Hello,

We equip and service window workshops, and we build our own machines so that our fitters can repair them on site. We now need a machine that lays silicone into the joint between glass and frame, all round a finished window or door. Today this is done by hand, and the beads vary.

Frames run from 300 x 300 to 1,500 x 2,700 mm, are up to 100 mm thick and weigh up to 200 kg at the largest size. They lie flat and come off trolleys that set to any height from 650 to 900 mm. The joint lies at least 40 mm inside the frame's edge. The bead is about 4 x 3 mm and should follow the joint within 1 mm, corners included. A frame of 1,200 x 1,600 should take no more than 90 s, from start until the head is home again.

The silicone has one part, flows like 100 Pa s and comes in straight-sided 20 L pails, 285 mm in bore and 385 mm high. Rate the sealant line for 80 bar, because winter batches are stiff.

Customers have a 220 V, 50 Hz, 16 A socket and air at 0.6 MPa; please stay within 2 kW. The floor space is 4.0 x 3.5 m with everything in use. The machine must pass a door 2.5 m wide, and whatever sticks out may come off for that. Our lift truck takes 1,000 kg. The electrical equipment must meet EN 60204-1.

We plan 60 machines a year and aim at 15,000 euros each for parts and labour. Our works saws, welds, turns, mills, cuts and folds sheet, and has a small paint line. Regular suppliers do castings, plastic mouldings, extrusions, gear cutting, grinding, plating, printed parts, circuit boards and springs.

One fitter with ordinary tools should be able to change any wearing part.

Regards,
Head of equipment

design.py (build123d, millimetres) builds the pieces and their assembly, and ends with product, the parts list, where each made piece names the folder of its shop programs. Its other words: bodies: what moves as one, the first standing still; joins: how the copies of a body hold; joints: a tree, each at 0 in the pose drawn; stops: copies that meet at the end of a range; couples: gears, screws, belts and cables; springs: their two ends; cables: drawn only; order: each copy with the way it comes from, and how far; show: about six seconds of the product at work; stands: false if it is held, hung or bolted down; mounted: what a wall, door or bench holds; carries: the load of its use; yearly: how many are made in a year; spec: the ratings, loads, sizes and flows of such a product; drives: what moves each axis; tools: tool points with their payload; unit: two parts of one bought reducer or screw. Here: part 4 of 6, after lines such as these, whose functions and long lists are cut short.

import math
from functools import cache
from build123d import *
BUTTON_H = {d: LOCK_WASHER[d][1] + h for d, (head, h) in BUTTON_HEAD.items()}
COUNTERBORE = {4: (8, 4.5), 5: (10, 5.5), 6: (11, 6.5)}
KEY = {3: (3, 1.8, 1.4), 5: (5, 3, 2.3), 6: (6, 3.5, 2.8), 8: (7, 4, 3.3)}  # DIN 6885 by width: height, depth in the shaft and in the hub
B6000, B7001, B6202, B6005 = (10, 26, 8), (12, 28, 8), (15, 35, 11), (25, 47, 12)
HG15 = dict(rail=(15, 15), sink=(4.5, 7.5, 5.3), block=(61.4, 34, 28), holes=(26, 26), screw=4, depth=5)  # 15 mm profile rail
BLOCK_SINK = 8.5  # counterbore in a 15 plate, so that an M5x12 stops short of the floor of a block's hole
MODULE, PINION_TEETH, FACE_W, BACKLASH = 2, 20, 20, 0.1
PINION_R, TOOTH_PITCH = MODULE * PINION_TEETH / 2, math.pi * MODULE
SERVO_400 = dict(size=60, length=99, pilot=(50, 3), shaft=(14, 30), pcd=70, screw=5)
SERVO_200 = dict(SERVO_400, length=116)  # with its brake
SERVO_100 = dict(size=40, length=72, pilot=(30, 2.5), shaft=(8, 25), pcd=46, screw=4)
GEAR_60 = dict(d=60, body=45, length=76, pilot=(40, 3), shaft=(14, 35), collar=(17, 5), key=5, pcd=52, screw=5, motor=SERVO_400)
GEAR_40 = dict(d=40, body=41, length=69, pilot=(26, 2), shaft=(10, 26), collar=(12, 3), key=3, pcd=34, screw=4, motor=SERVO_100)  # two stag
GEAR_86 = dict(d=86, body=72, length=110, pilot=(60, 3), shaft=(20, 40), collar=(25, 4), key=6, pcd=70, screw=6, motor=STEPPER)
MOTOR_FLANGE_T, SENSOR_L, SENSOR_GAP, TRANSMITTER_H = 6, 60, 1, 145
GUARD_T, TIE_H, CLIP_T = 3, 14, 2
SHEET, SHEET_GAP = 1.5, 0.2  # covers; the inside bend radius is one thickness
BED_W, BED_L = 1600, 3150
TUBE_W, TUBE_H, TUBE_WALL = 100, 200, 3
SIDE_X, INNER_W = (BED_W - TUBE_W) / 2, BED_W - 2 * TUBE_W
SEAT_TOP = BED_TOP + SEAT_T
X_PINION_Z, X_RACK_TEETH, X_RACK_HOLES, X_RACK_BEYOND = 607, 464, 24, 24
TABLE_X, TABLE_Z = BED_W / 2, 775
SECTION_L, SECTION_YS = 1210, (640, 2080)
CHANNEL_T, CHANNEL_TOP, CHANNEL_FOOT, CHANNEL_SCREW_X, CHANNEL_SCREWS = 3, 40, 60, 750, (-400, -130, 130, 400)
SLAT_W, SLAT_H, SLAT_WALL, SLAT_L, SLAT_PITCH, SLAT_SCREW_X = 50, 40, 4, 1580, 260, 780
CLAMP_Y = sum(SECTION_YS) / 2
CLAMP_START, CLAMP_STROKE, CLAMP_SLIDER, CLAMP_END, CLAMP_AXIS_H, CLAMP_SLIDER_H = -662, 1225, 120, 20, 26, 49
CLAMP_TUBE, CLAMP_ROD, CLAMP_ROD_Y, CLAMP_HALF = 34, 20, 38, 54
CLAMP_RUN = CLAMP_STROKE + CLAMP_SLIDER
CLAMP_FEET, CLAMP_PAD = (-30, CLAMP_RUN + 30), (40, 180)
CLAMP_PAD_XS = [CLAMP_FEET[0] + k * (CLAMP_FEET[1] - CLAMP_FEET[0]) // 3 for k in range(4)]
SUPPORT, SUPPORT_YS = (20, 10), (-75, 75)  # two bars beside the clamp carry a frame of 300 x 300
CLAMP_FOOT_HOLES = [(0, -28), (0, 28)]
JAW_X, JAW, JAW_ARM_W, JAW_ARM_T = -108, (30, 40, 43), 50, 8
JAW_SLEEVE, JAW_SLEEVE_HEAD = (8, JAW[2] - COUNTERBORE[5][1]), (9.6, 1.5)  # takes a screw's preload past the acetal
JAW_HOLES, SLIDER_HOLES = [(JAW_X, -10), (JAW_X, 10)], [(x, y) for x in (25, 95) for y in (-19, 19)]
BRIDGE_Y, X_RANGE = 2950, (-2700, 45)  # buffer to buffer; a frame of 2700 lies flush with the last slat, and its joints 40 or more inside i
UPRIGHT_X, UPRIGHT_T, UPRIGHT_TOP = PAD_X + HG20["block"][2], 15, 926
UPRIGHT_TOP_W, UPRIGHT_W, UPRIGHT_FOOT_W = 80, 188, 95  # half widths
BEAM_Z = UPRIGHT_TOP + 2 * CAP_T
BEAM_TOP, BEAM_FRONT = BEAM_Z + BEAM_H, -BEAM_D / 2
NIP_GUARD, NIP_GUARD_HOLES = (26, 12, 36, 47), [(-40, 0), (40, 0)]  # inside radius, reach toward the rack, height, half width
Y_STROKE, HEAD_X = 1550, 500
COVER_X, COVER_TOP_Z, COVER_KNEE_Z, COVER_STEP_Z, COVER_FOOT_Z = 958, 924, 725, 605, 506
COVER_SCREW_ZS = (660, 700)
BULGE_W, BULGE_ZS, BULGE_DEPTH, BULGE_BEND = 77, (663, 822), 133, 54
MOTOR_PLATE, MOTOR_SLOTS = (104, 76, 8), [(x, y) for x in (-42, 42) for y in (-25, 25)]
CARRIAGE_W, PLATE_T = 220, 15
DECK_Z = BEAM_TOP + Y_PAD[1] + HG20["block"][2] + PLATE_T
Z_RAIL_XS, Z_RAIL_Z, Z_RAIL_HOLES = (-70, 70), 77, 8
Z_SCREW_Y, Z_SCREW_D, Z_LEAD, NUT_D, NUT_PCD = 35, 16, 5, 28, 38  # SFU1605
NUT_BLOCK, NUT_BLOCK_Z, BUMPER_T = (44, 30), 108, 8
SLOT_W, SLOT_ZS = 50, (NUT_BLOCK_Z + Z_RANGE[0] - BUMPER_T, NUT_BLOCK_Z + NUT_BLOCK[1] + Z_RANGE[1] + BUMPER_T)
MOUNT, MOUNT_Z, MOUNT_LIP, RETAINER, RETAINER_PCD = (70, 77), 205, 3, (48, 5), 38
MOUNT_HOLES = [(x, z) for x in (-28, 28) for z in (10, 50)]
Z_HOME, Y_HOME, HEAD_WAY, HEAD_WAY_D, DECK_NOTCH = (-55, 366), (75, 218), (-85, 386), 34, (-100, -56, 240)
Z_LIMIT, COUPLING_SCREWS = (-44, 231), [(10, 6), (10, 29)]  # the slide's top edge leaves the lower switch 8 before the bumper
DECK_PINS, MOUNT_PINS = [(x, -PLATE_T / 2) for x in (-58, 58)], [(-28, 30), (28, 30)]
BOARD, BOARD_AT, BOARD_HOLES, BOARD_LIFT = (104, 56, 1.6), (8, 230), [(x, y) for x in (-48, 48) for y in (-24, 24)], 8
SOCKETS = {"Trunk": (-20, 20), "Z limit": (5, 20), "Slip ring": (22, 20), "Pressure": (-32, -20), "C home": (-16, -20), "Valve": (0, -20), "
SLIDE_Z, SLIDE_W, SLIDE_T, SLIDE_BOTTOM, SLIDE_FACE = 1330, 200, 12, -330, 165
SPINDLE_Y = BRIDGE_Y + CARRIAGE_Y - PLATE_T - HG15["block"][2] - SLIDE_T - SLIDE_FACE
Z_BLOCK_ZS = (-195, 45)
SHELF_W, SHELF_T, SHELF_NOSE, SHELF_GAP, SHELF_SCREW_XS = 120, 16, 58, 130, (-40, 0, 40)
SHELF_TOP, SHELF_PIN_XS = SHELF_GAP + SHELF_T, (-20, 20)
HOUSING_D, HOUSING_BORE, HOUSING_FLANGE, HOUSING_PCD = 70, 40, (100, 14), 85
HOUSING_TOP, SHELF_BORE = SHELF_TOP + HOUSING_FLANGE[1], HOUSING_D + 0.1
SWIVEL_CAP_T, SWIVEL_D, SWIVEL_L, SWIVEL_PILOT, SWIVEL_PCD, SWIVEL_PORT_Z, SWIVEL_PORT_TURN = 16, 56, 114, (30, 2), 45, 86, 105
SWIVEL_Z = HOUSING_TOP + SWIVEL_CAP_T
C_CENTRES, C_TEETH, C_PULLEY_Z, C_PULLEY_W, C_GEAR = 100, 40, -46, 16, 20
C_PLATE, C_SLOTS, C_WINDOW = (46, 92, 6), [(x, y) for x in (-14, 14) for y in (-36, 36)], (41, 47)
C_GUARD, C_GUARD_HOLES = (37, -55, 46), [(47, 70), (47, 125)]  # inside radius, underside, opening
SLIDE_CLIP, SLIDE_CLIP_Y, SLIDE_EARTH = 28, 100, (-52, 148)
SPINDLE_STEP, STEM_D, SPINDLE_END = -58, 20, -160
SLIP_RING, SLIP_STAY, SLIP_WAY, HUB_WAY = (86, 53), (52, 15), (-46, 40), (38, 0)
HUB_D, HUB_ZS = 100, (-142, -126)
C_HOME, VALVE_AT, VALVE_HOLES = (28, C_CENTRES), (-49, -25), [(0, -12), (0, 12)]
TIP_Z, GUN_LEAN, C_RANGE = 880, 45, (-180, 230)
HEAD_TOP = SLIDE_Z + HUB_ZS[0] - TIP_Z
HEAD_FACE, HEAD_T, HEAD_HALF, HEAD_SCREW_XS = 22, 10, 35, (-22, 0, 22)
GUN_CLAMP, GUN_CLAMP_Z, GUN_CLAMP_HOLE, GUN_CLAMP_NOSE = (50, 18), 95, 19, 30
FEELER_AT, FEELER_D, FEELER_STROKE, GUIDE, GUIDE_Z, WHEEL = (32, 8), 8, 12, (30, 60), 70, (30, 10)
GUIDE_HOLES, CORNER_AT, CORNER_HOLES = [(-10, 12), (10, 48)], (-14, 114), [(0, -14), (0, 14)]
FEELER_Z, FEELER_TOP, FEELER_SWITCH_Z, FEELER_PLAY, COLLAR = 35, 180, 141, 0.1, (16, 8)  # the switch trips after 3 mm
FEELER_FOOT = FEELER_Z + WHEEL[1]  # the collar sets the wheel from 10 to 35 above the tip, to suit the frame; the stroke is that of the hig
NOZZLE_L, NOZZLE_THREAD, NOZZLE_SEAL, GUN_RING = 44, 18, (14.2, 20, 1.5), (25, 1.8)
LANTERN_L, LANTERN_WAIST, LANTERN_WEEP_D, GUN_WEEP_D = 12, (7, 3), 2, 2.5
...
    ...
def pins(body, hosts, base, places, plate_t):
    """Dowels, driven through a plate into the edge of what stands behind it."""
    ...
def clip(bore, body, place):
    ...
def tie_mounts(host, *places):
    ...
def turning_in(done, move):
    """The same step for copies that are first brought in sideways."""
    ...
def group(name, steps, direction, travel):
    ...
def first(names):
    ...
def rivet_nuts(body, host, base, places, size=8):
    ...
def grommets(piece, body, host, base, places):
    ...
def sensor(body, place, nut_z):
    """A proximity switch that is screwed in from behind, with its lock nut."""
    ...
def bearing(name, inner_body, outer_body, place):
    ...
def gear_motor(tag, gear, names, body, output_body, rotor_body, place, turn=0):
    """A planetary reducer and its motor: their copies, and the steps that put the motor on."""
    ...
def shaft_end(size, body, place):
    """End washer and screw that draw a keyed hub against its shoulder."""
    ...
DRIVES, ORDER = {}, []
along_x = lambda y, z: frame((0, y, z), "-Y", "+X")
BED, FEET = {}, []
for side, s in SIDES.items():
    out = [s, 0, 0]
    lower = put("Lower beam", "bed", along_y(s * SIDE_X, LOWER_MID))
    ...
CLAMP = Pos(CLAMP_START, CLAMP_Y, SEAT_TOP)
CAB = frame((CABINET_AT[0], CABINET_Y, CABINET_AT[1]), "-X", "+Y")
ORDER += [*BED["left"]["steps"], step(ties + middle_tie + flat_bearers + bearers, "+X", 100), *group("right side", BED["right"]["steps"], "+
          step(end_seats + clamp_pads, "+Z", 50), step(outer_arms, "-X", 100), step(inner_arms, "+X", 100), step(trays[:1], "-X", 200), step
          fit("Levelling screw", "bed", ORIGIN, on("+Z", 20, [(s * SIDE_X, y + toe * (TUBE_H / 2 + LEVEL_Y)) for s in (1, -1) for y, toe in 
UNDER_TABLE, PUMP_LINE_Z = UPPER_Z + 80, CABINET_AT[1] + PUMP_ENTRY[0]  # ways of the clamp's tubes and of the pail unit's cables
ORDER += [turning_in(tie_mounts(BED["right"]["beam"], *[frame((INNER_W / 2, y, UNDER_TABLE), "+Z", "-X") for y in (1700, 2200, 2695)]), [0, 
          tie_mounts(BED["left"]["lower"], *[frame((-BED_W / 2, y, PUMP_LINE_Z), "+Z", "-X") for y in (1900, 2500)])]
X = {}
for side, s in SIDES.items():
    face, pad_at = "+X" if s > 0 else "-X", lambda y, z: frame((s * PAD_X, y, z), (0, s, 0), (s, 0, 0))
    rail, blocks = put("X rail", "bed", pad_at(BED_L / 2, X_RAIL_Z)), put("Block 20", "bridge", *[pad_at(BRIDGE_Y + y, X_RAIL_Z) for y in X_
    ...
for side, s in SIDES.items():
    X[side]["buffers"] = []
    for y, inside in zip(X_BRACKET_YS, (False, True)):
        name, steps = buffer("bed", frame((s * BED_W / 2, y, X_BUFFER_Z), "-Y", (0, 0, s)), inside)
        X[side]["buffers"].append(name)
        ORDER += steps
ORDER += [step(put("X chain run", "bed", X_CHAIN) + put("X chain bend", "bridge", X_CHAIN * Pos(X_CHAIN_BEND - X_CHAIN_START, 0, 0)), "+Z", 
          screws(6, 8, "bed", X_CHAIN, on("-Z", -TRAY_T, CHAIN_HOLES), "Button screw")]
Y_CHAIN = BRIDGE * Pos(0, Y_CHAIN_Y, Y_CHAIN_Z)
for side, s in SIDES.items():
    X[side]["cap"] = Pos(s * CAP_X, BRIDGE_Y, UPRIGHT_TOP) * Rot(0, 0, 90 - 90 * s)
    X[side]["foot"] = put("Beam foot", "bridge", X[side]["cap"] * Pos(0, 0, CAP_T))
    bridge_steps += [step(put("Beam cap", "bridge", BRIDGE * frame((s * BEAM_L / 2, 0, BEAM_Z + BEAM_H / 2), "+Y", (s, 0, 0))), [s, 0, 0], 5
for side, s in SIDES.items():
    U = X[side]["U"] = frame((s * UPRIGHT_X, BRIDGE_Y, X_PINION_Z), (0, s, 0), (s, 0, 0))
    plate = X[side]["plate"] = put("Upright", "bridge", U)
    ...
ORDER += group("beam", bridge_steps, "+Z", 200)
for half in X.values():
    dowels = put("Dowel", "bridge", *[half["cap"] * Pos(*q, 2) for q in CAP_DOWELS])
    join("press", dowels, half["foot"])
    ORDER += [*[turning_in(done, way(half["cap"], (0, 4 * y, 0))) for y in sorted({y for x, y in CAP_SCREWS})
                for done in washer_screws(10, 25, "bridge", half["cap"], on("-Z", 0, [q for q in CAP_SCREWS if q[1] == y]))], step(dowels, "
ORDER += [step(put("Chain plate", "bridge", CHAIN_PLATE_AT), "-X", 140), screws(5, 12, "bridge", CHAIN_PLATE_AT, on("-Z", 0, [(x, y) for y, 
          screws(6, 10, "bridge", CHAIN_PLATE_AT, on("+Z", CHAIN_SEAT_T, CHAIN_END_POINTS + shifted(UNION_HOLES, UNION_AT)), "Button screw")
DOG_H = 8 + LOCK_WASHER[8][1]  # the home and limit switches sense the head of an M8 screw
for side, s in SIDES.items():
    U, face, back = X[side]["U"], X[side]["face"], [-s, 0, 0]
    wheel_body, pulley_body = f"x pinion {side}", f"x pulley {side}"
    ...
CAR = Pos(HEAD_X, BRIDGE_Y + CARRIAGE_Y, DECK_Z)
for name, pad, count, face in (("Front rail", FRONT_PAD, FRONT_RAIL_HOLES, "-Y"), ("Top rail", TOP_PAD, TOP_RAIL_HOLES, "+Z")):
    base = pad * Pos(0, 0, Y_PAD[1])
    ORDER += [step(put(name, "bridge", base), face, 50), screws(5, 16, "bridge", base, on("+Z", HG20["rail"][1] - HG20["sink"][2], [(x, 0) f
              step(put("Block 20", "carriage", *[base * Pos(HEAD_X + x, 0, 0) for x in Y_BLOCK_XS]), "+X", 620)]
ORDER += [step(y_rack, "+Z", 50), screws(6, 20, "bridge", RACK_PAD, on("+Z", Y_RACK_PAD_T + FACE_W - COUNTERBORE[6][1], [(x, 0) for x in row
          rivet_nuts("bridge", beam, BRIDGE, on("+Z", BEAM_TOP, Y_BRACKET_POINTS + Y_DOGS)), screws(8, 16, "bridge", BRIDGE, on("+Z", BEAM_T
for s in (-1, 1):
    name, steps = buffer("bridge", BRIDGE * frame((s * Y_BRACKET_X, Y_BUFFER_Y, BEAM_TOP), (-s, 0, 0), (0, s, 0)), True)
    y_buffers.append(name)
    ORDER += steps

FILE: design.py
deck, front_plate, Y_GUARD_AT = put("Deck", "carriage", CAR), put("Front plate", "carriage", CAR), CAR * Pos(*Y_GEAR_AT, -PLATE_T)
ORDER += [step(put("Y chain run", "bridge", Y_CHAIN) + put("Y chain bend", "carriage", Y_CHAIN * Pos(Y_CHAIN_BEND, 0, 0)), "+Z", 250), screws(6, 8, "bridge", Y_CHAIN, on("-Z", -TRAY_T, CHAIN_HOLES), "Button screw"),
          *group("deck", [first(deck), step(put("Pinion guard", "carriage", Y_GUARD_AT), "-Z", 30), screws(4, 12, "carriage", Y_GUARD_AT, on("-Z", -GUARD_T, NIP_GUARD_HOLES))], "+Z", 60),
          screws(5, 12, "carriage", CAR, on("+Z", -BLOCK_SINK, TOP_BLOCK_POINTS)), screws(6, 20, "carriage", CAR, on("+Z", 0, Y_CHAIN_POINTS)),
          step(front_plate, "-Y", 50), pins("carriage", deck, CAR, on("-Y", -PLATE_T, DECK_PINS), PLATE_T), screws(5, 12, "carriage", CAR, on("-Y", BLOCK_SINK - PLATE_T, FRONT_BLOCK_POINTS)), grommets("Head bush", "carriage", front_plate, CAR, on("-Y", -PLATE_T, [HEAD_WAY])),
          screws(6, 20, "carriage", CAR, on("-Y", COUNTERBORE[6][1] - PLATE_T, DECK_POINTS))]
Y_SEAT, Y_TURN = CAR * Pos(*Y_GEAR_AT, 0), math.degrees(HEAD_X / PINION_R) % (360 / PINION_TEETH)
drive = gear_motor("y", GEAR_60, ("Y reducer", "Servo 400 W"), "carriage", "y pinion", "y rotor", Y_SEAT * Pos(0, 0, MOTOR_PLATE[2]), Y_TURN)
y_pinion = put("Y pinion", "y pinion", drive["place"] * Rot(0, 0, Y_TURN))
Y_HOME_Z, Z_HOME_Y = BEAM_TOP + DOG_H + SENSOR_GAP - DECK_Z, SENSOR_GAP - PLATE_T - HG15["block"][2]
Y_HOME_AT, Z_SWITCHES = CAR * Pos(*Y_HOME, Y_HOME_Z), [CAR * q for q in on("+Y", Z_HOME_Y, [Z_HOME, Z_LIMIT])]
ORDER += [*group("y motor", [first(put("Motor plate", "carriage", Y_SEAT)), step(drive["reducer"], "+Z", 60), screws(5, 16, "carriage", Y_SEAT, on("-Z", 0, bolt_circle(GEAR_60["pcd"]))), step(y_pinion, "-Z", 60),
                             *shaft_end(5, "y pinion", drive["place"] * on("-Z", -GEAR_60["shaft"][1] - 1)[0]), *drive["steps"]], "+Z", 80),
          *washer_screws(6, 20, "carriage", Y_SEAT, on("+Z", MOTOR_PLATE[2], MOTOR_SLOTS)), *sensor("carriage", Y_HOME_AT, -Y_HOME_Z)]

# ---------------------------------------------------------------- Z: servo with brake, coupling, ball screw
Z_AXIS = CAR * Pos(0, Z_SCREW_Y, 0)
Z_MOTOR = Z_AXIS * Pos(0, 0, MOUNT_Z + MOUNT[1])
bumpers = put("Bumper", "carriage", *[CAR * on(face, z, [(0, -PLATE_T / 2)])[0] for face, z in zip(("-Z", "+Z"), SLOT_ZS)])
foot_inner, foot_outer = bearing("Bearing 6000", "z screw", "carriage", Z_AXIS * Pos(0, 0, -B6000[2]))
ball_screw, nut_block = put("Ball screw", "z screw", Z_AXIS), put("Nut block", "slide", Z_AXIS * Pos(0, 0, NUT_BLOCK_Z))
NUT_AT = Z_AXIS * Pos(0, 0, NUT_BLOCK_Z + NUT_BLOCK[1])
ball_nut, mount = put("Ball nut", "slide", NUT_AT), put("Motor mount", "carriage", Z_AXIS * Pos(0, 0, MOUNT_Z))
pair = [bearing("Bearing 7001", "z screw", "carriage", Z_AXIS * Pos(0, 0, Z_BEARINGS + k * B7001[2])) for k in (0, 1)]
coupling = put("Coupling", "z screw", Z_AXIS * Pos(0, 0, COUPLING_Z))
DRIVES["z"] = dict(stator=put("Servo 200 W stator", "carriage", Z_MOTOR), rotor=put("Servo 200 W rotor", "z screw", Z_MOTOR), top=Z_MOTOR)
join("glue", bumpers, front_plate)
join("press", foot_inner, ball_screw)
join("clamp", coupling, ball_screw + DRIVES["z"]["rotor"])
ORDER += [step(bumpers, "-Y", 30),
          {"group": "z screw", "steps": [first(ball_screw + ball_nut), step(foot_inner + foot_outer, "-Z", 20), step(nut_block, "-Z", 160), screws(5, 20, "slide", NUT_AT, on("+Z", NUT_FLANGE_T, bolt_circle(NUT_PCD)))]},
          {"put": ["@z screw"], "path": [[0, 0, 20], [0, 50, 0], [0, 0, 400]]},
          step(mount, "+Z", 220), pins("carriage", mount, CAR, on("-Y", -PLATE_T, shifted(MOUNT_PINS, (0, MOUNT_Z))), PLATE_T),
          screws(5, 20, "carriage", CAR, on("-Y", COUNTERBORE[5][1] - PLATE_T, shifted(MOUNT_HOLES, (0, MOUNT_Z)))),
          *[step(sum(rings, []), "+Z", 100) for rings in pair], step(put("Retainer", "carriage", Z_AXIS * Pos(0, 0, Z_LOCK)), "+Z", 80),
          screws(4, 12, "carriage", Z_AXIS, on("+Z", Z_LOCK + RETAINER[1], bolt_circle(RETAINER_PCD))), step(put("Screw lock nut", "z screw", Z_AXIS * Pos(0, 0, Z_LOCK)), "+Z", 80), step(coupling, "+Z", 80),
          step(DRIVES["z"]["stator"] + DRIVES["z"]["rotor"], "+Z", 160), screws(5, 16, "carriage", Z_MOTOR, on("+Z", MOTOR_FLANGE_T, bolt_circle(SERVO_200["pcd"])))]
z_rail_at = lambda x, z: CAR * frame((x, -PLATE_T, z), "+Z", "-Y")
SLIDE = Pos(HEAD_X, SPINDLE_Y, SLIDE_Z)
ORDER += [step(put("Z rail", "carriage", *[z_rail_at(x, Z_RAIL_Z) for x in Z_RAIL_XS]), "-Y", 50), screws(4, 20, "carriage", CAR, on("-Y", HG15["sink"][2] - HG15["rail"][1] - PLATE_T, Z_RAIL_POINTS)),
          *[step(put("Block 15", "slide", *[z_rail_at(x, SLIDE_Z + z - DECK_Z) for x in Z_RAIL_XS]), "-Z" if z < 0 else "+Z", 260) for z in Z_BLOCK_ZS],
          *[done for place in Z_SWITCHES for done in sensor("carriage", place, -Z_HOME_Y)]]

# ---------------------------------------------------------------- slide, spindle and C drive
shelves = put("Lower shelf", "slide", SLIDE) + put("Upper shelf", "slide", SLIDE * Pos(0, 0, SHELF_TOP))
ORDER += [*group("slide", [first(put("Slide plate", "slide", SLIDE * Pos(0, SLIDE_FACE, 0))), step(shelves, "-Y", 50),
                           pins("slide", [name for name in shelves for x in SHELF_PIN_XS], SLIDE, on("+Y", SLIDE_FACE + SLIDE_T, SHELF_PINS), SLIDE_T),
                           screws(6, 20, "slide", SLIDE, on("+Y", SLIDE_FACE + SLIDE_T - COUNTERBORE[6][1], SHELF_POINTS))], "-Y", 80),
          screws(4, 12, "slide", SLIDE, on("-Y", SLIDE_FACE + COUNTERBORE[4][1], Z_BLOCK_POINTS)), screws(5, 16, "slide", SLIDE, on("-Y", SLIDE_FACE + COUNTERBORE[5][1], NUT_BLOCK_POINTS))]
housing, spindle = put("Spindle housing", "slide", SLIDE), put("Spindle", "head", SLIDE)
rings = [bearing("Bearing 6005", "head", "slide", SLIDE * Pos(0, 0, z)) for z in (HOUSING_TOP - B6005[2], -SHELF_T)]
for inner, outer in rings:
    join("press", outer, housing)
SWIVEL = SLIDE * Pos(0, 0, SWIVEL_Z)
SWIVEL_INLET = SWIVEL * SWIVEL_PORT * Rot(0, 0, 90)
swivel_cap, swivel = put("Swivel cap", "slide", SLIDE * Pos(0, 0, HOUSING_TOP)), put("Swivel body", "slide", SWIVEL)
swivel_seal = put("Swivel seal", "slide", SWIVEL * Pos(0, 0, -SWIVEL_PILOT[1]))
key_at = lambda shaft, key: SLIDE * Pos(shaft / 2 - KEY[key[0]][1], 0, key[2])
ORDER += [*group("spindle", [first(housing), step(sum(rings[0], []), "+Z", 30), step(put("Spindle sleeve", "head", SLIDE * Pos(0, 0, B6005[2] - SHELF_T)), "-Z", 190), step(sum(rings[1], []), "-Z", 30),
                             step(spindle, "+Z", 340), step(put("Key 8x18", "head", key_at(B6005[0], PULLEY_KEY)), "+X", 20)], "+Z", 330),
          *group("swivel", [first(swivel), step(swivel_seal, "-Z", 30), step(swivel_cap, "-Z", 30),
                            screws(5, 16, "slide", SLIDE, on("-Z", HOUSING_TOP + CAP_RECESS + COUNTERBORE[5][1], bolt_circle(SWIVEL_PCD)))], "+Z", 60),
          screws(6, 45, "slide", SLIDE, on("+Z", SWIVEL_Z, bolt_circle(HOUSING_PCD))), fit("Pressure transmitter", "slide", SWIVEL, on("+Z", SWIVEL_L), 30), fit("Swivel hose end", "slide", SWIVEL_INLET, [ORIGIN], 20)]
C_AT = SLIDE * Pos(0, C_CENTRES, 0)
drive = gear_motor("c", GEAR_40, ("C reducer", "Servo 100 W"), "slide", "c pulley", "c rotor", C_AT * Pos(0, 0, -SHELF_T) * Rot(0, 0, 90), -90)
spindle_pulley, c_pulley = put("Spindle pulley", "head", SLIDE * Pos(0, 0, C_PULLEY_Z)), put("C pulley", "c pulley", C_AT * Pos(0, 0, C_PULLEY_Z))
c_belt = put("C belt", "slide", SLIDE * Pos(0, 0, C_PULLEY_Z + C_PULLEY_W / 2))
C_HOME_Z, C_SEAT = C_PULLEY_Z + C_PULLEY_W + BUTTON_H[4] + SENSOR_GAP, C_AT * Pos(0, 0, -SHELF_T - C_PLATE[2])
C_HOME_AT, VALVE, SLIDE_CLIP_AT = SLIDE * Pos(*C_HOME, C_HOME_Z), SLIDE * Pos(*VALVE_AT, 0), SLIDE * frame((-SHELF_W / 2, SLIDE_CLIP_Y, -SHELF_T / 2), "-Y", "-X")
ORDER += [step(put("C motor plate", "slide", C_SEAT), "-Z", 30), *washer_screws(5, 16, "slide", C_SEAT, on("-Z", 0, C_SLOTS)),
          *group("c motor", [first(drive["reducer"]), *drive["steps"]], "+Z", 200), screws(4, 12, "slide", C_SEAT, on("-Z", 0, bolt_circle(GEAR_40["pcd"]))),
          *clip(SLIDE_CLIP, "slide", SLIDE_CLIP_AT), screws(5, 10, "slide", SLIDE, on("+Z", 0, [SLIDE_EARTH]), "Button screw"),
          *sensor("slide", C_HOME_AT, -C_HOME_Z), step(put("Gun valve", "slide", VALVE), "-X", 50), screws(4, 25, "slide", VALVE, on("-Z", -SHELF_T, VALVE_HOLES)),
          *group("c pulley", [first(c_pulley), screws(4, 8, "c pulley", C_AT, on("+Z", C_PULLEY_Z + C_PULLEY_W, [C_FLAG]), "Button screw")], "-Z", 60),
          *shaft_end(4, "c pulley", C_AT * on("-Z", C_PULLEY_Z + C_PULLEY_SINK)[0]),
          {"put": c_belt, "in_place": "wound"},  # an endless belt: brought up over the spindle's end and laid round the motor's pulley
          step(spindle_pulley, "-Z", 160), fit("Lock nut M25", "head", SLIDE, on("-Z", C_PULLEY_Z), 130),
          *[{"put": put(f"Belt guard {side}", "slide", SLIDE), "path": [[0, 0, -6], [s * 70, 0, 0]]} for side, s in SIDES.items()],
          screws(4, 12, "slide", SLIDE, on("-Z", -SHELF_T - GUARD_T, symmetric(C_GUARD_HOLES))),
          step(put("Hub sleeve", "head", SLIDE * Pos(0, 0, HUB_ZS[1])), "-Z", 130), step(put("Slip ring stator", "slide", SLIDE) + put("Slip ring rotor", "head", SLIDE), "-Z", 130),
          fit("Set screw", "head", SLIDE, [SLIP_SCREW_AT], 40), step(put("Spacer", "slide", SLIDE * Pos(*SLIP_STAY, SLIP_TOP)), "+X", 40),
          screws(6, 60, "slide", SLIDE, on("-Z", SLIP_TOP - 3, [SLIP_STAY])), step(put("Key 6x14", "head", key_at(STEM_D, HUB_KEY)), "+X", 40)]

# ---------------------------------------------------------------- head, feeler and gun
# Hose ends and elbows have taper R threads that seal with tape in their G ports; they are drawn parallel
HEAD = Pos(HEAD_X, SPINDLE_Y, TIP_Z)
G, FEELER = HEAD * GUN, HEAD * Pos(*FEELER_AT, 0)
FEELER_SWITCH_Y = FEELER_AT[1] + COLLAR[0] / 2 + SENSOR_GAP
FEELER_SWITCH = HEAD * on("+Y", FEELER_SWITCH_Y, [(FEELER_AT[0], FEELER_SWITCH_Z)])[0]
guide, feeler_rod, collar = put("Feeler guide", "head", FEELER * Pos(0, 0, GUIDE_Z)), put("Feeler rod", "feeler", FEELER), put("Feeler collar", "feeler", FEELER * Pos(0, 0, GUIDE_Z + GUIDE[1]))
feeler_wheel = put("Feeler wheel", "feeler", FEELER * Pos(0, 0, FEELER_Z))
join("clamp", collar, feeler_rod)
CORNER = HEAD * Pos(CORNER_AT[0], HEAD_FACE + HEAD_T, CORNER_AT[1])  # its spot leads the nozzle, and finds the next side of the frame without touching it
OUTLET = SLIDE * frame((0, 0, SPINDLE_END), "-X", "-Z")
ORDER += [*group("head", [first(put("Head plate", "head", HEAD)), step(put("Hub", "head", HEAD * Pos(0, 0, HEAD_TOP)), "+Z", 30), screws(5, 20, "head", SLIDE, on("+Z", HUB_ZS[1] - COUNTERBORE[5][1], HUB_POINTS)),
                          step(guide, "-Y", 30), screws(4, 30, "head", HEAD, on("-Y", FEELER_AT[1] - 10, GUIDE_POINTS)), step(put("Feeler spring", "head", FEELER * Pos(0, 0, FEELER_FOOT)), "-Z", 80),
                          step(feeler_rod, "-Z", 190), step(feeler_wheel, "-Z", 60), screws(4, 12, "feeler", FEELER, on("-Z", FEELER_Z + COUNTERBORE[4][1])), step(collar, "+Z", 70),
                          *sensor("head", FEELER_SWITCH, HEAD_FACE + HEAD_T - FEELER_SWITCH_Y), step(put("Corner switch", "head", CORNER), "+Y", 40), screws(4, 20, "head", CORNER, on("+Y", 14, CORNER_HOLES))], "-Z", 50),
          fit("Lock nut M20", "head", SLIDE, on("-Z", HUB_ZS[0]), 40), fit("Hose elbow", "head", OUTLET, [ORIGIN], 30)]
gun_body, gun_clamp, gun_cylinder, gun_seat, nozzle = (put(name, "head", G) for name in ("Gun body", "Gun clamp", "Gun cylinder", "Seat", "Nozzle"))
needle, piston = put("Needle", "needle", G), put("Piston", "needle", G)
join("clamp", gun_clamp, gun_body)
GUN_WAY, GUN_BACK, LANTERN = way(G), way(G, "-Z"), G * Pos(0, 0, LANTERN_Z)
INLET, AIR_INLET = G * frame(GUN_INLET.position, "+Z", "+X"), G * frame(AIR_PORT.position, "+Z", "-Y")
ORDER += [*group("gun", [first(gun_body), step(gun_clamp, GUN_BACK, 100), screws(5, 45, "head", G, on("+X", GUN_CLAMP[0] / 2, [PINCH_AT])), step(put("Nozzle washer", "head", G * Pos(0, 0, NOZZLE_SHOULDER)), GUN_BACK, 10),
                         step(gun_seat, GUN_BACK, 30), step(nozzle, GUN_BACK, 20), step(put("Gun ring", "head", G * Pos(0, 0, RING_ZS[0] + GUN_RING[1] / 2)), GUN_WAY, 20),
                         step(put("Needle seal", "head", G * Pos(0, 0, SEAL_FLOOR)), GUN_WAY, 40),
                         *group("lantern", [first(put("Lantern", "head", LANTERN)), step(put("Lantern ring", "head", LANTERN * Pos(0, 0, sum(LANTERN_GROOVE) / 2)), GUN_BACK, 20),
                                            step(put("Needle seal", "head", LANTERN * Pos(0, 0, LANTERN_L)), GUN_WAY, 20)], GUN_WAY, 40),
                         step(put("Seal plate", "head", G * Pos(0, 0, GUN_TOP)), GUN_WAY, 40), step(needle, GUN_WAY, 140),
                         *group("piston", [first(piston), step(put("Piston ring", "needle", G * Pos(0, 0, PISTON_Z + PISTON_T / 2)), GUN_WAY, 40)], GUN_WAY, 30),
                         step(put("Gun spring", "head", G * Pos(0, 0, SPRING_Z)), GUN_WAY, 40), step(gun_cylinder, GUN_WAY, 70), fit("Hose elbow", "head", INLET, [ORIGIN], 20), fit("Air elbow", "head", AIR_INLET, [ORIGIN], 20)], "-Y", 80),
          *washer_screws(5, 20, "head", G, on("+Y", HEAD_FACE + HEAD_T, GUN_CLAMP_POINTS))]

# ---------------------------------------------------------------- table and clamp
SLIDER_TOP = CLAMP * Pos(0, 0, CLAMP_SLIDER_H)
barrel, slider = put("Clamp cylinder", "bed", CLAMP), put("Clamp slider", "clamp", CLAMP)
ORDER += [step(barrel + slider, "+Z", 100), screws(6, 16, "bed", CLAMP, on("+Z", 8, [q for x in CLAMP_FEET for q in shifted(CLAMP_FOOT_HOLES, (x, 0))])), step(put("Jaw arm", "clamp", SLIDER_TOP), "+Z", 50),
          screws(4, 12, "clamp", SLIDER_TOP, on("+Z", JAW_ARM_T - COUNTERBORE[4][1], SLIDER_HOLES)), step(put("Jaw", "clamp", SLIDER_TOP * Pos(JAW_X, 0, JAW_ARM_T)), "+Z", 50),
          step(put("Jaw sleeve", "clamp", *[SLIDER_TOP * q for q in on("-Z", JAW_ARM_T + JAW_SLEEVE[1], JAW_HOLES)]), "+Z", 50),
          screws(5, 45, "clamp", SLIDER_TOP, on("+Z", JAW_ARM_T + JAW_SLEEVE[1], JAW_HOLES))]
SLAT_TOP = TABLE_Z - CHANNEL_T
slats = put("Slat", "bed", *[frame((0, y, SLAT_TOP - SLAT_H / 2), "+Y", "+X") for y in ALL_SLAT_YS])
facings = put("Slat facing", "bed", *[Pos(0, y, SLAT_TOP) for y in ALL_SLAT_YS])
supports, support_facings = (put(name, "bed", *[Pos(0, CLAMP_Y + y, z) for y in SUPPORT_YS]) for name, z in (("Support bar", SLAT_TOP - SUPPORT[1]), ("Support facing", SLAT_TOP)))
SUPPORT_POINTS = [(x, y) for x in CLAMP_PAD_XS for y in SUPPORT_YS]
join("clamp", facings + support_facings, slats + supports)
ORDER += [fit("Spacer", "bed", CLAMP, on("+Z", 0, SUPPORT_POINTS), 60), step(supports, "+Z", 50), screws(6, 60, "bed", CLAMP, on("+Z", SLAT_TOP - SEAT_TOP - COUNTERBORE[6][1], SUPPORT_POINTS)), step(support_facings, "+Z", 40)]
table_rails = {s: put("Table rail", "bed", *[frame((s * TABLE_X, y, (SEAT_TOP + TABLE_Z) / 2), (0, -s, 0), (-s, 0, 0)) for y in SECTION_YS]) for s in (1, -1)}
ORDER += [step(table_rails[-1], "+Z", 80), screws(6, 12, "bed", ORIGIN, on("+Z", SEAT_TOP + CHANNEL_T, [(-x, y) for x, y in SEAT_POINTS]), "Button screw"),
          *[done for k, (slat, y) in enumerate(zip(slats, ALL_SLAT_YS), 1)
            for done in group(f"slat {k}", [first([slat]), rivet_nuts("bed", [slat], ORIGIN, on("+Z", SLAT_TOP, [(-SLAT_SCREW_X, y), (SLAT_SCREW_X, y)]), 6)], "+X", 100)],
          screws(6, 12, "bed", ORIGIN, on("+Z", TABLE_Z, [(-SLAT_SCREW_X, y) for y in ALL_SLAT_YS]), "Button screw"), step(table_rails[1], "+X", 90),
          screws(6, 12, "bed", ORIGIN, on("+Z", SEAT_TOP + CHANNEL_T, SEAT_POINTS), "Button screw"), step(put("Fence", "bed", frame((TABLE_X - CHANNEL_TOP / 2, CLAMP_Y, TABLE_Z), "+Y", "+Z")), "+Z", 50),
          screws(6, 16, "bed", ORIGIN, on("+Z", TABLE_Z + CHANNEL_T, [(SLAT_SCREW_X, y) for y in ALL_SLAT_YS]), "Button screw"), step(facings, "+Z", 40)]

# ---------------------------------------------------------------- cabinet
DIN_UNITS = ["Breaker", "Mains filter", "Contactor", "Contactor", "Safety relay", "Power supply", "PLC", "Terminal strip"]
DIN, DIN_XS, edge = CAB * Pos(0, DIN_Y, PANEL_Z), [], -300
din_rail, din_units = put("DIN rail", "bed", DIN), []
for name in DIN_UNITS:
    width = DIN_SIZES[name][0]
    DIN_XS.append(edge + width / 2)
    din_units += put(name, "bed", DIN * Pos(DIN_XS[-1], 0, 0))
    edge += width + 8
join("clamp", din_units, din_rail)
cabinet = put("Cabinet", "bed", CAB)
drivers = put("Servo drive 400 W", "bed", *[CAB * Pos(x, DRIVE_Y, PANEL_Z) for x in DRIVE_XS[:3]]) + sum((put(name, "bed", CAB * Pos(x, DRIVE_Y, PANEL_Z)) for name, x in zip(("Servo drive 200 W", "Servo drive 100 W", "Stepper driver"), DRIVE_XS[3:])), [])

BED_EARTH = CAB * Pos(CABINET_SCREWS[-1][0], BED_EARTH_Z - CABINET_AT[1], 0)
MAIN_SWITCH = frame((ISOLATOR_AT[0], BED_L, ISOLATOR_AT[1]), "-X", "+Y")
outside = lambda at: CAB * on("-X", -CABINET[0] / 2, [at])[0]


def panel_part(name, place):
    """A 22 mm control or gland from outside, its nut from inside."""
    return [fit(name, "bed", place, [ORIGIN], 60), fit("Panel nut", "bed", place, on("-Z", -SHEET), 50)]


ORDER += [*group("cabinet", [first(cabinet), *[step(put(name, "bed", outside(at)), "+X", 60) for name, at in AIR_UNITS.items()],
                             *[turning_in(screws(5, 10, "bed", CAB, [q], "Button screw"), [0, CABINET[2] + 20, 0]) for q in on("+X", SHEET - CABINET[0] / 2, AIR_POINTS)],
                             *[grommets(name, "bed", cabinet, CAB, on("+X", CABINET[0] / 2, [at])) for name, at in (("Trunk grommet", MAIN_ENTRY), ("Pump grommet", PUMP_ENTRY))],
                             *[done for at in (STOP_WAY, MAINS_AT, PENDANT_WAY) for done in panel_part("Gland", outside(at))], step(drivers, "+Y", 260),
                             screws(4, 8, "bed", CAB, on("+Z", PANEL_Z + 3, PANEL_POINTS[:-2]), "Button screw"), *group("switchgear", [first(din_rail), *[step([name], "-X", DIN_L + 50) for name in din_units]], "+Y", 260),
                             screws(4, 8, "bed", DIN, on("+Z", 1, DIN_HOLES), "Button screw")], "+Y", 500),
          screws(8, 12, "bed", CAB, on("+Z", SHEET, CABINET_SCREWS), "Button screw"), step(put("Cabinet lid", "bed", CAB * Pos(0, 0, CABINET[2])), "+Y", 250), screws(5, 8, "bed", CAB, on("+Z", CABINET[2] + 2, LID_SCREWS), "Button screw"),
          fit("Isolator", "bed", MAIN_SWITCH, [ORIGIN], 50), screws(5, 10, "bed", MAIN_SWITCH, on("+Z", 3, ISOLATOR_HOLES), "Button screw"),
          screws(6, 8, "bed", BED_EARTH, [ORIGIN], "Button screw"), step(put("Mains plug", "bed", frame((*PLUG_AT, 27), "+Y", "-X")), "+Y", 200)]

# ---------------------------------------------------------------- pendant
ARM_ROOT, DESK = frame((BED_W / 2, ARM_Y, ARM_Z), "+Y", "+X"), Pos(ARM_X, ARM_Y, PENDANT_Z)
PENDANT = DESK * PENDANT_BASE.inverse()
arm, flanges = put("Pendant arm", "bed", Pos(BED_W / 2 + ARM_FLANGE[1], ARM_Y, ARM_Z)), put("Arm flange", "bed", ARM_ROOT, DESK * Pos(0, 0, -ARM_FLANGE[1]))
join("weld", flanges, arm)
shell, pendant_back = put("Pendant shell", "bed", PENDANT), put("Pendant back", "bed", DESK * frame((0, PENDANT_D / 2, PENDANT_H / 2), "+Z", "-Y"))
SCREEN_PLACE = PENDANT * Pos(-SCREEN_AT[0], SCREEN_AT[1], 0)
CONTROLS = {name: PENDANT * on("-Z", 0, [(-BUTTON_X, y)])[0] for name, y in zip(("Start button", "Stop button", "Selector"), BUTTON_YS)}
clinches = [fit("Clinch nut", "bed", DESK, pendant_screws(face, s * PENDANT_W / 2), 15) for face, s in (("-X", 1), ("+X", -1))]
join("press", clinches[0]["put"] + clinches[1]["put"], pendant_back)
stiffener = put("Stiffener", "bed", DESK * Pos(0, 0, SHEET))
join("weld", stiffener, shell)
ORDER += [*[grommets("Leg grommet", "bed", BED["right"]["legs"][1:], ARM_ROOT, on(face, z)) for face, z in (("-Z", -TUBE_W), ("+Z", 0))],
          rivet_nuts("bed", BED["right"]["legs"][1:], ARM_ROOT, on("+Z", 0, ARM_HOLES)), *group("pendant arm", [first(arm), step(flanges[:1], "-X", 30), step(flanges[1:], "+Z", 30)], "+X", 100),
          screws(8, 20, "bed", ARM_ROOT, on("+Z", ARM_FLANGE[1], ARM_HOLES)),
          *group("pendant", [first(shell), step(stiffener, "+Y", 170), rivet_nuts("bed", shell, DESK, on("-Z", 0, ARM_HOLES)),
                             grommets("Leg grommet", "bed", stiffener, DESK, on("+Z", SHEET + TUBE_WALL)), step(put("Touch screen", "bed", SCREEN_PLACE), way(PENDANT, "-Z"), 60),
                             fit("Screen clamp", "bed", SCREEN_PLACE, [Pos(x, y, 0) * Rot(0, 0, 180 * (x < 0)) for x, y in SCREEN_HOLES], 40), screws(4, 12, "bed", SCREEN_PLACE, on("+Z", 33, SCREEN_HOLES)),
                             *[done for name, place in CONTROLS.items() for done in panel_part(name, place)]], "+Z", 60),
          screws(8, 20, "bed", DESK, on("-Z", -ARM_FLANGE[1], ARM_HOLES)), *group("pendant back", [first(pendant_back), *clinches], "+Y", 60),
          *[screws(4, 8, "bed", DESK, pendant_screws(face, s * (PENDANT_W / 2 + 2 * SHEET)), "Button screw") for face, s in (("+X", 1), ("-X", -1))]]

# ---------------------------------------------------------------- pail unit
PAIL = Pos(*PAIL_AT, 0) * Rot(0, 0, PAIL_TURN)
CORNERS, STAND_SIDE = [(i, j) for i in (-1, 1) for j in (-1, 1)], STAND_LEGS[1] + STAND_TUBE / 2
stand_plate = put("Stand plate", "bed", PAIL * Pos(0, 0, STAND_H))
stand_legs = put("Stand leg", "bed", *[PAIL * Pos(i * STAND_LEGS[0], j * STAND_LEGS[1], (STAND_H + STAND_FOOT[2]) / 2) * Rot(0, 0, 90 + 90 * j) for i, j in CORNERS])
stand_feet = put("Stand foot", "bed", *[PAIL * Pos(i * STAND_LEGS[0], j * STAND_LEGS[1], 0) * Rot(0, 0, j * (90 - 45 * i)) for i, j in CORNERS])
short_ties = put("Stand tie short", "bed", *[PAIL * along_x(j * STAND_LEGS[1], STAND_TIE_Z) for j in (-1, 1)])
long_ties = put("Stand tie long", "bed", *[PAIL * frame((i * STAND_LEGS[0], 0, STAND_TIE_Z), "+X", "+Y") for i in (-1, 1)])
for a, b in ((stand_legs, stand_plate), (stand_legs, stand_feet), (stand_legs, short_ties), (stand_legs, [name for name in long_ties for _ in (0, 1)])):
    join("weld", a, b)
rams, ram_rods = (put(name, body, *[PAIL * Pos(0, y, PAIL_Z) for y in RAM_YS]) for name, body in (("Ram cylinder", "bed"), ("Ram rod", "ram")))
REED = PAIL * Pos(-RAM_TIES / 2, RAM_YS[1] + RAM_TIES / 2, PAIL_Z + RAM_CAP[1] + 10) * Rot(0, 0, -45)
reed, pail = put("Reed switch", "bed", REED), put("Pail", "bed", PAIL * Pos(0, 0, PAIL_Z))
join("clamp", reed, rams[1:])
join("rests", pail, stand_plate)
PUMP, CROSS = PAIL * Pos(0, 0, FOLLOWER_TOP), PAIL * Pos(0, 0, CROSSHEAD_Z + CROSSHEAD[2])
RAM_CLIP_AT = CROSS * frame((-CROSSHEAD[0] / 2, RAM_CLIP_Y, -CROSSHEAD[2] / 2), "-Z", "-X")
push_rod, rod_foot = put("Push rod", "ram", PUMP * Pos(0, PUSH_ROD_Y, ROD_FOOT[2])), put("Rod foot", "ram", PUMP * Pos(0, PUSH_ROD_Y, 0))
crosshead, vent_stay = put("Crosshead", "ram", PAIL * Pos(0, 0, CROSSHEAD_Z)), put("Vent stay", "ram", PAIL * Pos(0, 0, STAY_Z))
join("weld", rod_foot + crosshead + vent_stay, push_rod)
drive = gear_motor("pump", GEAR_86, ("Pump reducer", "Stepper"), "ram", "pump", "pump rotor", PUMP * Pos(0, 0, PUMP_H))
ORDER += [*group("stand", [first(stand_plate), step(stand_legs, "-Z", 50), step(short_ties, "-Z", 160), step(long_ties, "-Z", 160), step(stand_feet, "-Z", 30)], "-X", 300),
          tie_mounts(stand_legs[3:], *[PAIL * frame((STAND_LEGS[0], STAND_SIDE, z), "+X", "+Y") for z in (260, 480)]),
          step(put("Keeper", "bed", *[PAIL * frame((0, s * (KEEPER_Y + KEEPER[2]), PAIL_Z), "+Z", (0, -s, 0)) for s in (-1, 1)]), "+Z", 50), screws(6, 25, "bed", PAIL, on("-Z", STAND_H, KEEPER_POINTS)),
          screws(10, 16, "bed", PAIL, on("+Z", PAIL_Z, PAIL_STOPS)), step(rams + ram_rods, "+Z", 100), screws(10, 30, "bed", PAIL, on("-Z", STAND_H, RAM_POINTS)), step(reed, way(REED, "-X"), 30), step(pail, way(PAIL, "-X"), 350),
          *group("pump", [first(put("Follower", "ram", PAIL * Pos(0, 0, FOLLOWER_Z))), {"put": put("Wiper", "ram", PAIL * Pos(0, 0, FOLLOWER_Z + WIPER_Z)), "from": [0, 0, 1], "travel": 40},
                          step(put("Inlet ring", "ram", PUMP * Pos(0, 0, -0.4 * INLET_RING[1])), "+Z", 10),
                          *group("pump drive", [first(put("Pump case", "ram", PUMP) + put("Pump shaft", "pump", PUMP)), step(drive["reducer"], "+Z", 60),
                                *[turning_in(screws(6, 16, "ram", PUMP, on("-Z", PUMP_H - 8, [q])), way(PUMP, (3 * q[0], 3 * q[1], 0))) for q in bolt_circle(GEAR_86["pcd"])],
                                                *drive["steps"], fit("Pump hose end", "ram", PUMP, on("+Z", 90, [PUMP_OUTLET]), 30)], "+Z", 40),
                          screws(8, 25, "ram", PUMP, on("+Z", 12, PUMP_HOLES)), fit("Vent washer", "ram", PUMP, on("+Z", 0, [VENT_AT]), 10),
                          *group("yoke", [first(push_rod), step(vent_stay, "+Z", 100), step(rod_foot, "-Z", 30), step(crosshead, "+Z", 30)], "+Z", 40),
                          *[turning_in(screws(8, 25, "ram", PUMP, on("+Z", ROD_FOOT[2], [q])), way(PUMP, (6 * q[0], 0, 0))) for q in ROD_FOOT_POINTS],
                          fit("Blow-off valve", "ram", PUMP, on("+Z", 0, [BLOW_OFF_AT]), 30), fit("Vent rod", "ram", PUMP, on("+Z", VENT_SEAL[2], [VENT_AT]), 520), fit("Vent knob", "ram", PAIL, on("+Z", VENT_TOP - 12, [VENT_AT]), 30)], "+Z", 650),
          fit("Nut M20", "ram", CROSS, on("+Z", 0, [(0, y) for y in RAM_YS]), 40), *clip(RAM_CLIP, "ram", RAM_CLIP_AT),
          fit("Hand valve", "ram", CROSS, on("+Z", 0, [(0, HAND_VALVE_Y)]), 40), screws(5, 20, "ram", CROSS, on("+Z", 6, shifted(HAND_VALVE_HOLES, (0, HAND_VALVE_Y))))]

# ---------------------------------------------------------------- junction board, hood and drive covers
BOARD_PLACE = CAR * Pos(*BOARD_AT, BOARD_LIFT)
hood_back = put("Hood back", "carriage", CAR * HOOD_BACK)
hood_sides = [put(f"Hood side {side}", "carriage", CAR * frame((s * CARRIAGE_W / 2, 0, 0), (0, s, 0), (s, 0, 0))) for side, s in SIDES.items()]
join("weld", sum(hood_sides, []), hood_back)
ORDER += [fit("Board pillar", "carriage", BOARD_PLACE, on("+Z", -BOARD_LIFT, BOARD_HOLES), 20), step(put("Head board", "carriage", BOARD_PLACE), "+Z", 260), screws(3, 6, "carriage", BOARD_PLACE, on("+Z", BOARD[2], BOARD_HOLES)),
          *group("hood", [first(hood_back), step(hood_sides[0], "+X", 30), step(hood_sides[1], "-X", 30), *clip(HOSE_D, "carriage", CAR * HOSE_CLIP),
                          fit("Nut M5", "carriage", CAR * HOSE_CLIP, on("-Z", -SHEET), 20)], "+Z", 450),
          *[screws(4, 10, "carriage", CAR, on(face, s * (CARRIAGE_W / 2 + SHEET), HOOD_POINTS), "Button screw") for face, s in (("+X", 1), ("-X", -1))]]
for side, s in SIDES.items():
    inward = lambda x: frame((s * x, BRIDGE_Y, X_PINION_Z), (0, -s, 0), (-s, 0, 0))
    cover, bulge = put("Drive cover", "bridge", inward(COVER_X)), put("Motor bulge", "bridge", inward(COVER_X + BULGE_DEPTH))
    join("weld", bulge, cover)
    ORDER += [*group(f"cover {side}", [first(cover), step(bulge, [s, 0, 0], 30)], [s, 0, 0], 260),
              *[screws(5, 10, "bridge", X[side]["U"], on(face, k * (UPRIGHT_W + SHEET), [(z - X_PINION_Z, UPRIGHT_T / 2) for z in COVER_SCREW_ZS]), "Button screw") for face, k in (("+X", 1), ("-X", -1))]]

# ================================================================ cables and hoses
# A station is (body, point, direction). In a list of corners, _ keeps a coordinate as it was.
CABLES, _ = [], None
POWER, ENCODER, MULTICORE, MAINS, LEAD = (6.5, "black rubber"), (6, "black rubber"), (6, "dark grey plastic"), (9, "black rubber"), (3, "black rubber")
EARTH, STOP, AIR, GUN_AIR = (4, "#9db52a plastic"), (5, "#e3c21c plastic"), (6, "grey plastic"), (4, "dark grey plastic")
HOSE, GUN_HOSE = (HOSE_D, "dark grey plastic"), (12, "dark grey plastic")


def run(body, base, radius, *corners):
    """Stations along straight runs and bends."""
    points = [tuple(corners[0])]
    for corner in corners[1:]:
        points.append(tuple(old if new is None else new for old, new in zip(points[-1], corner)))
    points = [(base * Pos(*q)).position for q in points]
    ways = [(b - a).normalized() for a, b in zip(points, points[1:])]
    stations = [(points[0], ways[0])]
    for corner, a, b in zip(points[1:], ways, ways[1:]):
        half = math.radians(a.get_angle(b) / 2)
        reach, middle = radius * math.tan(half), (b - a) * radius * math.tan(half / 2) / (2 * math.cos(half))
        stations += [(corner - a * reach, a), *[(corner + middle, (a + b).normalized())] * (half > 0.3), (corner + b * reach, b)]
    stations.append((points[-1], ways[-1]))
    return [(body, *s) for k, s in enumerate(stations) if not k or (s[0] - stations[k - 1][0]).length > 0.5]


def then(stations, base, radius, *corners):
    body, point, _ = stations[-1]
    return stations + run(body, base, radius, (base.inverse() * Pos(point)).position, *corners)[1:]


def backward(stations):
    return [(body, point, -heading) for body, point, heading in reversed(stations)]


def link(first_half, second_half):
    """Two runs that end at one station, or across a gap from each other."""
    return first_half + backward(second_half)[(first_half[-1][1] - second_half[-1][1]).length < 0.5:]


def lane(trunk, across, up):
    """A line beside a trunk that starts level: so far to its left and above it."""
    heading = trunk[0][2]
    offset, stations = Vector(0, 0, 1).cross(heading) * across + Vector(0, 0, up), []
    for body, point, new in trunk:
        offset -= (heading + new) * offset.dot(new) / (1 + heading.dot(new))
        stations.append((body, point + offset, new))
        heading = new
    return stations


def cable(kind, stations):
    CABLES.append({"d": kind[0], "finish": kind[1], "through": [[body, [round(v, 2) for v in point], [round(v, 4) + 0.0 for v in heading]] for body, point, heading in stations]})


def world(place, *local):
    return (place * Pos(*local)).position


# The trunk: cabinet, inner tray, X chain, left drive cover, beam, Y chain, hood. Each axis has a column of it.
COLUMNS, ROW = {"x left": 9, "x right": 1, "y": -7, "z": -15, "c": -23}, 7
LOW_Z, ENTRY, RISER_Y, TURN_Y = X_CHAIN_Z + CHAIN_H / 2, world(CAB, CABINET[0] / 2 + 10, *MAIN_ENTRY), BRIDGE_Y - 76, 1290
Y_LOW_Z, Y_LANE_Y, NOTCH_X = Y_CHAIN_Z + CHAIN_H / 2, BRIDGE_Y + Y_CHAIN_Y, HEAD_X + sum(DECK_NOTCH[:2]) / 2
on_bed = run("bed", ORIGIN, 60, ENTRY + Vector(0, COLUMNS["y"], 0), (INNER_TRAY[0], _, _), (_, TURN_Y, _), (X_CHAIN_X, _, _), (_, TURN_Y + 100, _), (_, TURN_Y + 220, LOW_Z), (_, X_CHAIN_START, _))
x_chain = run("bridge", ORIGIN, X_CHAIN_R, (X_CHAIN_X, X_CHAIN_BEND, LOW_Z), (_, X_CHAIN_BEND + X_CHAIN_R, _), (_, _, LOW_Z + 2 * X_CHAIN_R), (_, X_CHAIN_END, _))
to_cover = on_bed + then(x_chain, ORIGIN, X_CHAIN_END - RISER_Y, (_, RISER_Y, _), (_, _, 540))
to_beam = then(to_cover, ORIGIN, 50, (_, _, 830), (_, BRIDGE_Y + BEAM_WAY[1], 900), (_, _, BEAM_Z + 10))
to_y_chain = then(to_beam, ORIGIN, 45, (_, _, BEAM_EXIT_Z), (_, Y_LANE_Y, _), (-820, _, _), (-700, _, Y_LOW_Z), (0, _, _))
y_chain = run("carriage", ORIGIN, Y_CHAIN_R, (Y_CHAIN_BEND, Y_LANE_Y, Y_LOW_Z), (Y_CHAIN_BEND + Y_CHAIN_R, _, _), (_, _, Y_LOW_Z + 2 * Y_CHAIN_R), (Y_CHAIN_END, _, _))
to_hood = to_y_chain + then(y_chain, ORIGIN, Y_CHAIN_END - NOTCH_X, (NOTCH_X, _, _), (_, _, DECK_Z + 10))
PLUG_FRONT, DIN_FRONTS = PANEL_Z + 160, [PANEL_Z + DIN_SIZES[name][2] for name in DIN_UNITS]
TERMINALS, PLC = ((DIN_XS[k], DIN_Y, DIN_FRONTS[k]) for k in (-1, -2))


def from_cabinet(stations, x, y, z):
    """Leads a lane back to a plug on the front of a unit in the cabinet."""
    end = (CAB.inverse() * Pos(stations[0][1])).position
    shift = [(x + 45, _, _), (max(x + 95, 300), end.Y, _)] if abs(y - end.Y) > 0.1 else []
    return run("bed", CAB, 20, (x, y, z), (_, _, end.Z), *shift, (end.X, _, _))[:-1] + stations


in_clip = lambda place, bore: world(place, clip_centre(bore)[0], 0, clip_centre(bore)[1])
LOOP_R, LOOP_Y, LOOP_END = 32, -77, in_clip(SLIDE_CLIP_AT, SLIDE_CLIP)
z_loop = run("carriage", CAR, LOOP_R, (HEAD_WAY[0], 20, HEAD_WAY[1]), (_, LOOP_Y, _), (_, _, 280))
z_loop += run("slide", ORIGIN, LOOP_R, world(CAR, HEAD_WAY[0], LOOP_Y, 150), (_, _, SLIDE_Z - 95), (LOOP_END.X, LOOP_END.Y, _), (_, _, SLIDE_Z))


def head_way(stations, across, up):
    """From inside the hood through the front plate, and round a hanging loop to the clip on the slide."""
    return then(stations, CAR, 20, (HEAD_WAY[0] + across, 70, HEAD_WAY[1] + up), (_, 20, _)) + lane(z_loop, across, up)[1:]


for (tag, column), x in zip(COLUMNS.items(), DRIVE_XS):
    sizes = {"z": SERVO_200, "c": SERVO_100}.get(tag, SERVO_400)
    for k, (kind, plug) in enumerate(zip((POWER, ENCODER), motor_plugs(sizes))):
        mouth, trunk = world(DRIVES[tag]["top"], *plug), {"x left": to_cover, "x right": to_beam}.get(tag, to_hood)
        line = from_cabinet(lane(trunk, column, k * ROW), x, MAIN_ENTRY[0] + k * ROW, PLUG_FRONT)
        if tag.startswith("x"):
            s, level = SIDES[tag[2:]], mouth.Z + 14 + 12 * k
            across_beam = [(_, _, BEAM_TOP - 40), (BEAM_WAY[0], _, _)] * (s > 0)
            line = then(line, ORIGIN, 20, *across_beam, (_, _, level), (_, mouth.Y, _), (s * 970, _, _), (s * 1020, _, mouth.Z), mouth)
        elif tag == "y":
            line = then(line, ORIGIN, 20, (_, _, DECK_Z + 70), (mouth.X, mouth.Y, mouth.Z - 35), mouth)
        elif tag == "z":
            line = then(line, ORIGIN, 20, (_, _, DECK_Z + 190), (mouth.X, mouth.Y, mouth.Z - 40), mouth)
        else:
            line = head_way(then(line, CAR, 20, (_, _, 150)), ROW * (k - 1), ROW)
            line = then(line, ORIGIN, 20, (_, _, SLIDE_Z + 36 - 10 * k), (mouth.X, mouth.Y, _), mouth)
        cable(kind, line)

# Sensors: the X switches go straight to the terminals, all on the carriage and the slide to the junction board.
for side, s in SIDES.items():
    tail = world(X[side]["home"], 0, 0, SENSOR_L)
    line = from_cabinet(lane(to_beam if s > 0 else to_cover, COLUMNS[f"x {side}"], -ROW), TERMINALS[0] + 20 * s - 20, *TERMINALS[1:])
    across_beam = [(_, _, BEAM_TOP - 40), (BEAM_WAY[0], _, _), (_, _, 900), (925, tail.Y, 840), (_, _, tail.Z)] if s > 0 else [(_, _, 560), (_, tail.Y, tail.Z)]
    cable(LEAD, then(line, ORIGIN, 10, *across_beam, tail))
socket = lambda name: (BOARD_AT[0] + SOCKETS[name][0], BOARD_AT[1] + SOCKETS[name][1], BOARD_LIFT + BOARD[2])
from_board = lambda name, *corners: run("carriage", CAR, 10, socket(name), *corners)

cable(MULTICORE, then(from_cabinet(lane(to_hood, COLUMNS["y"], -ROW), TERMINALS[0] - 20, *TERMINALS[1:]), CAR, 18, (_, _, 60), (*socket("Trunk")[:2], _), socket("Trunk")))
cable(LEAD, from_board("Y home", (_, _, 45), (*Y_HOME, _), (_, _, Y_HOME_Z + SENSOR_L)))
cable(LEAD, from_board("Z home", (_, _, 200), (Z_HOME[0], 60, Z_HOME[1]), (_, Z_HOME_Y + SENSOR_L, _)))
cable(LEAD, from_board("Z limit", (_, _, 195), (Z_LIMIT[0], 205, Z_LIMIT[1]), (_, Z_HOME_Y + SENSOR_L, _)))
to_slide = lambda name, across, up: head_way(from_board(name, (_, _, 40), (HEAD_WAY[0] + across, 190 + up, 110), (_, _, 220)), across, up)
SLIP_SIDE = Vector(*SLIP_WAY).normalized() * SLIP_RING[0] / 2
cable(LEAD, then(to_slide("C home", -ROW, 0), SLIDE, 10, (_, _, 70), (C_HOME[0], 52, _), (_, C_HOME[1], _), (_, _, C_HOME_Z + SENSOR_L)))
cable(LEAD, then(to_slide("Valve", -ROW, -ROW), SLIDE, 10, (_, _, 55), (VALVE_AT[0], 15, _), (_, VALVE_AT[1] + 14, _)))
cable(LEAD, then(to_slide("Slip ring", 0, 0), SLIDE, 10, (_, _, 40), (SLIP_WAY[0], SLIP_WAY[1] + 3, _), (_, _, -95), (SLIP_SIDE.X, SLIP_SIDE.Y, _)))
cable(LEAD, then(to_slide("Pressure", ROW, 0), SWIVEL, 10, (_, _, 0), (-28, 18, 40), (_, _, SWIVEL_L + 60), (-15, 26, SWIVEL_L + TRANSMITTER_H - 10), (-5, 8.6, _)))
HUB_TOP = HUB_ZS[1] + SLIDE_Z - TIP_Z
cable(LEAD, run("head", HEAD, 10, (FEELER_AT[0], FEELER_SWITCH_Y + SENSOR_L, FEELER_SWITCH_Z), (_, 104, _), (_, 60, 215), (HUB_WAY[0] + 2, HUB_WAY[1], 250), (_, _, HUB_TOP)))
cable(LEAD, run("head", HEAD, 10, (CORNER_AT[0], HEAD_FACE + HEAD_T + 7, CORNER_AT[1] + 20), (_, _, 190), (HUB_WAY[0] + 6, _, 225), (_, HUB_WAY[1] + 14, 245), (HUB_WAY[0] - 2, HUB_WAY[1], 265), (_, _, HUB_TOP)))

# Air: regulator and dump valve, valve bank, then gun valve, slip ring and gun; clamp; hand valve, ram and blow-off.
REGULATOR, BANK = (world(outside(at), 0, 0, 25) for at in AIR_UNITS.values())
cable(AIR, run("bed", ORIGIN, 18, REGULATOR - Vector(0, 52, 0), (_, BANK.Y - 76, _), (_, _, BANK.Z), (_, BANK.Y - 52, _)))
bank_port = lambda valve, up, *corners: run("bed", ORIGIN, 18, world(outside(AIR_UNITS["Valve bank"]), up, 30 * valve, 74), *corners)
gun_line = lane(to_hood, COLUMNS["z"], -ROW)
feed = bank_port(1, 0, (370, _, _), (_, _, 520), (ENTRY.X - 5, _, _), (_, _, 400), (gun_line[4][1].X, gun_line[4][1].Y + 40, gun_line[4][1].Z), gun_line[4][1])
cable(AIR, then(head_way(then(feed + gun_line[5:], CAR, 20, (_, _, 150)), ROW, ROW), SLIDE, 18, (_, _, 28), (VALVE_AT[0], 20, _), (_, VALVE_AT[1] + 18, _)))
cable(GUN_AIR, run("slide", SLIDE, 14, (SLIP_WAY[0], VALVE_AT[1] + 18, 14), (_, SLIP_WAY[1] - 3, _), (_, _, -80), (SLIP_SIDE.X, SLIP_SIDE.Y - 3, _)))
gun_air = run("head", AIR_INLET, 30, (AIR_ELBOW[4], 0, AIR_ELBOW[3]), (AIR_ELBOW[4] + 25, _, _))
cable(GUN_AIR, then(gun_air[:1], HEAD, 30, world(HEAD.inverse(), *gun_air[-1][1]), (_, _, HUB_TOP + 5), (-36, _, _)))
for k, x in ((0, CLAMP_START + CLAMP_RUN + CLAMP_END / 2), (-1, CLAMP_START - CLAMP_END / 2)):
    cable(AIR, bank_port(0, -10 - 20 * k, (INNER_W / 2 - TIE_H + 4 + 8 * k, _, _), (_, _, UNDER_TABLE), (_, CLAMP_Y + 150, _), *[(x, _, _)] * (k < 0), (x, CLAMP_Y + 105, SEAT_TOP + 20), (_, CLAMP_Y + CLAMP_HALF - 1, _)))
RAM_BACK, CAP_ZS = RAM_YS[1] + RAM_CAP[0] / 2, (PAIL_Z + RAM_CAP[1] / 2, PAIL_Z + RAM_L - RAM_CAP[1] / 2)
RAM_RISER, RAM_SAG = (-66, 329), 210  # the loops hang deeper than half the way that the ram can still rise
valve_port = lambda x, riser: run("ram", CROSS, 18, (x, HAND_VALVE_Y + 20, 20), (_, RAM_BACK - 20, _), (*riser, _), (_, _, -60))
for z, x in zip(CAP_ZS, (0, 10)):
    riser = (RAM_RISER[0] + 14 + x, RAM_RISER[1] + 6 + x / 2)
    loop = run("bed", PAIL, 20, (-10 - x, RAM_BACK, z), (_, RAM_BACK + 25, _), (_, _, z - RAM_SAG), (*riser, _), (_, _, z - RAM_SAG + 40))
    cable(AIR, link(loop, valve_port(x, riser)))
    # The tubes between the cylinders keep to the gantry's side; the pail goes in from the other.
    side_port, low, near, far = lambda y: (RAM_CAP[0] / 2, y, z), CAP_ZS[0] + 8, RAM_YS[0] + 30, RAM_YS[1] - 30
    cable(AIR, run("bed", PAIL, 18, side_port(far), (78, _, _), *[(_, _, low)] * (x > 0), (160, 90, _), (_, -90, _), (78, near, _), *[(_, _, z)] * (x > 0), side_port(near)))
blow_off = run("ram", CROSS, 18, (10, HAND_VALVE_Y - 20, 15), (_, HAND_VALVE_Y - 40, _), (62, _, _), (_, _, -190))
cable(AIR, then(blow_off, PUMP, 18, (_, _, 370), (*BLOW_OFF_AT, 240), (_, _, BLOW_OFF_H)))
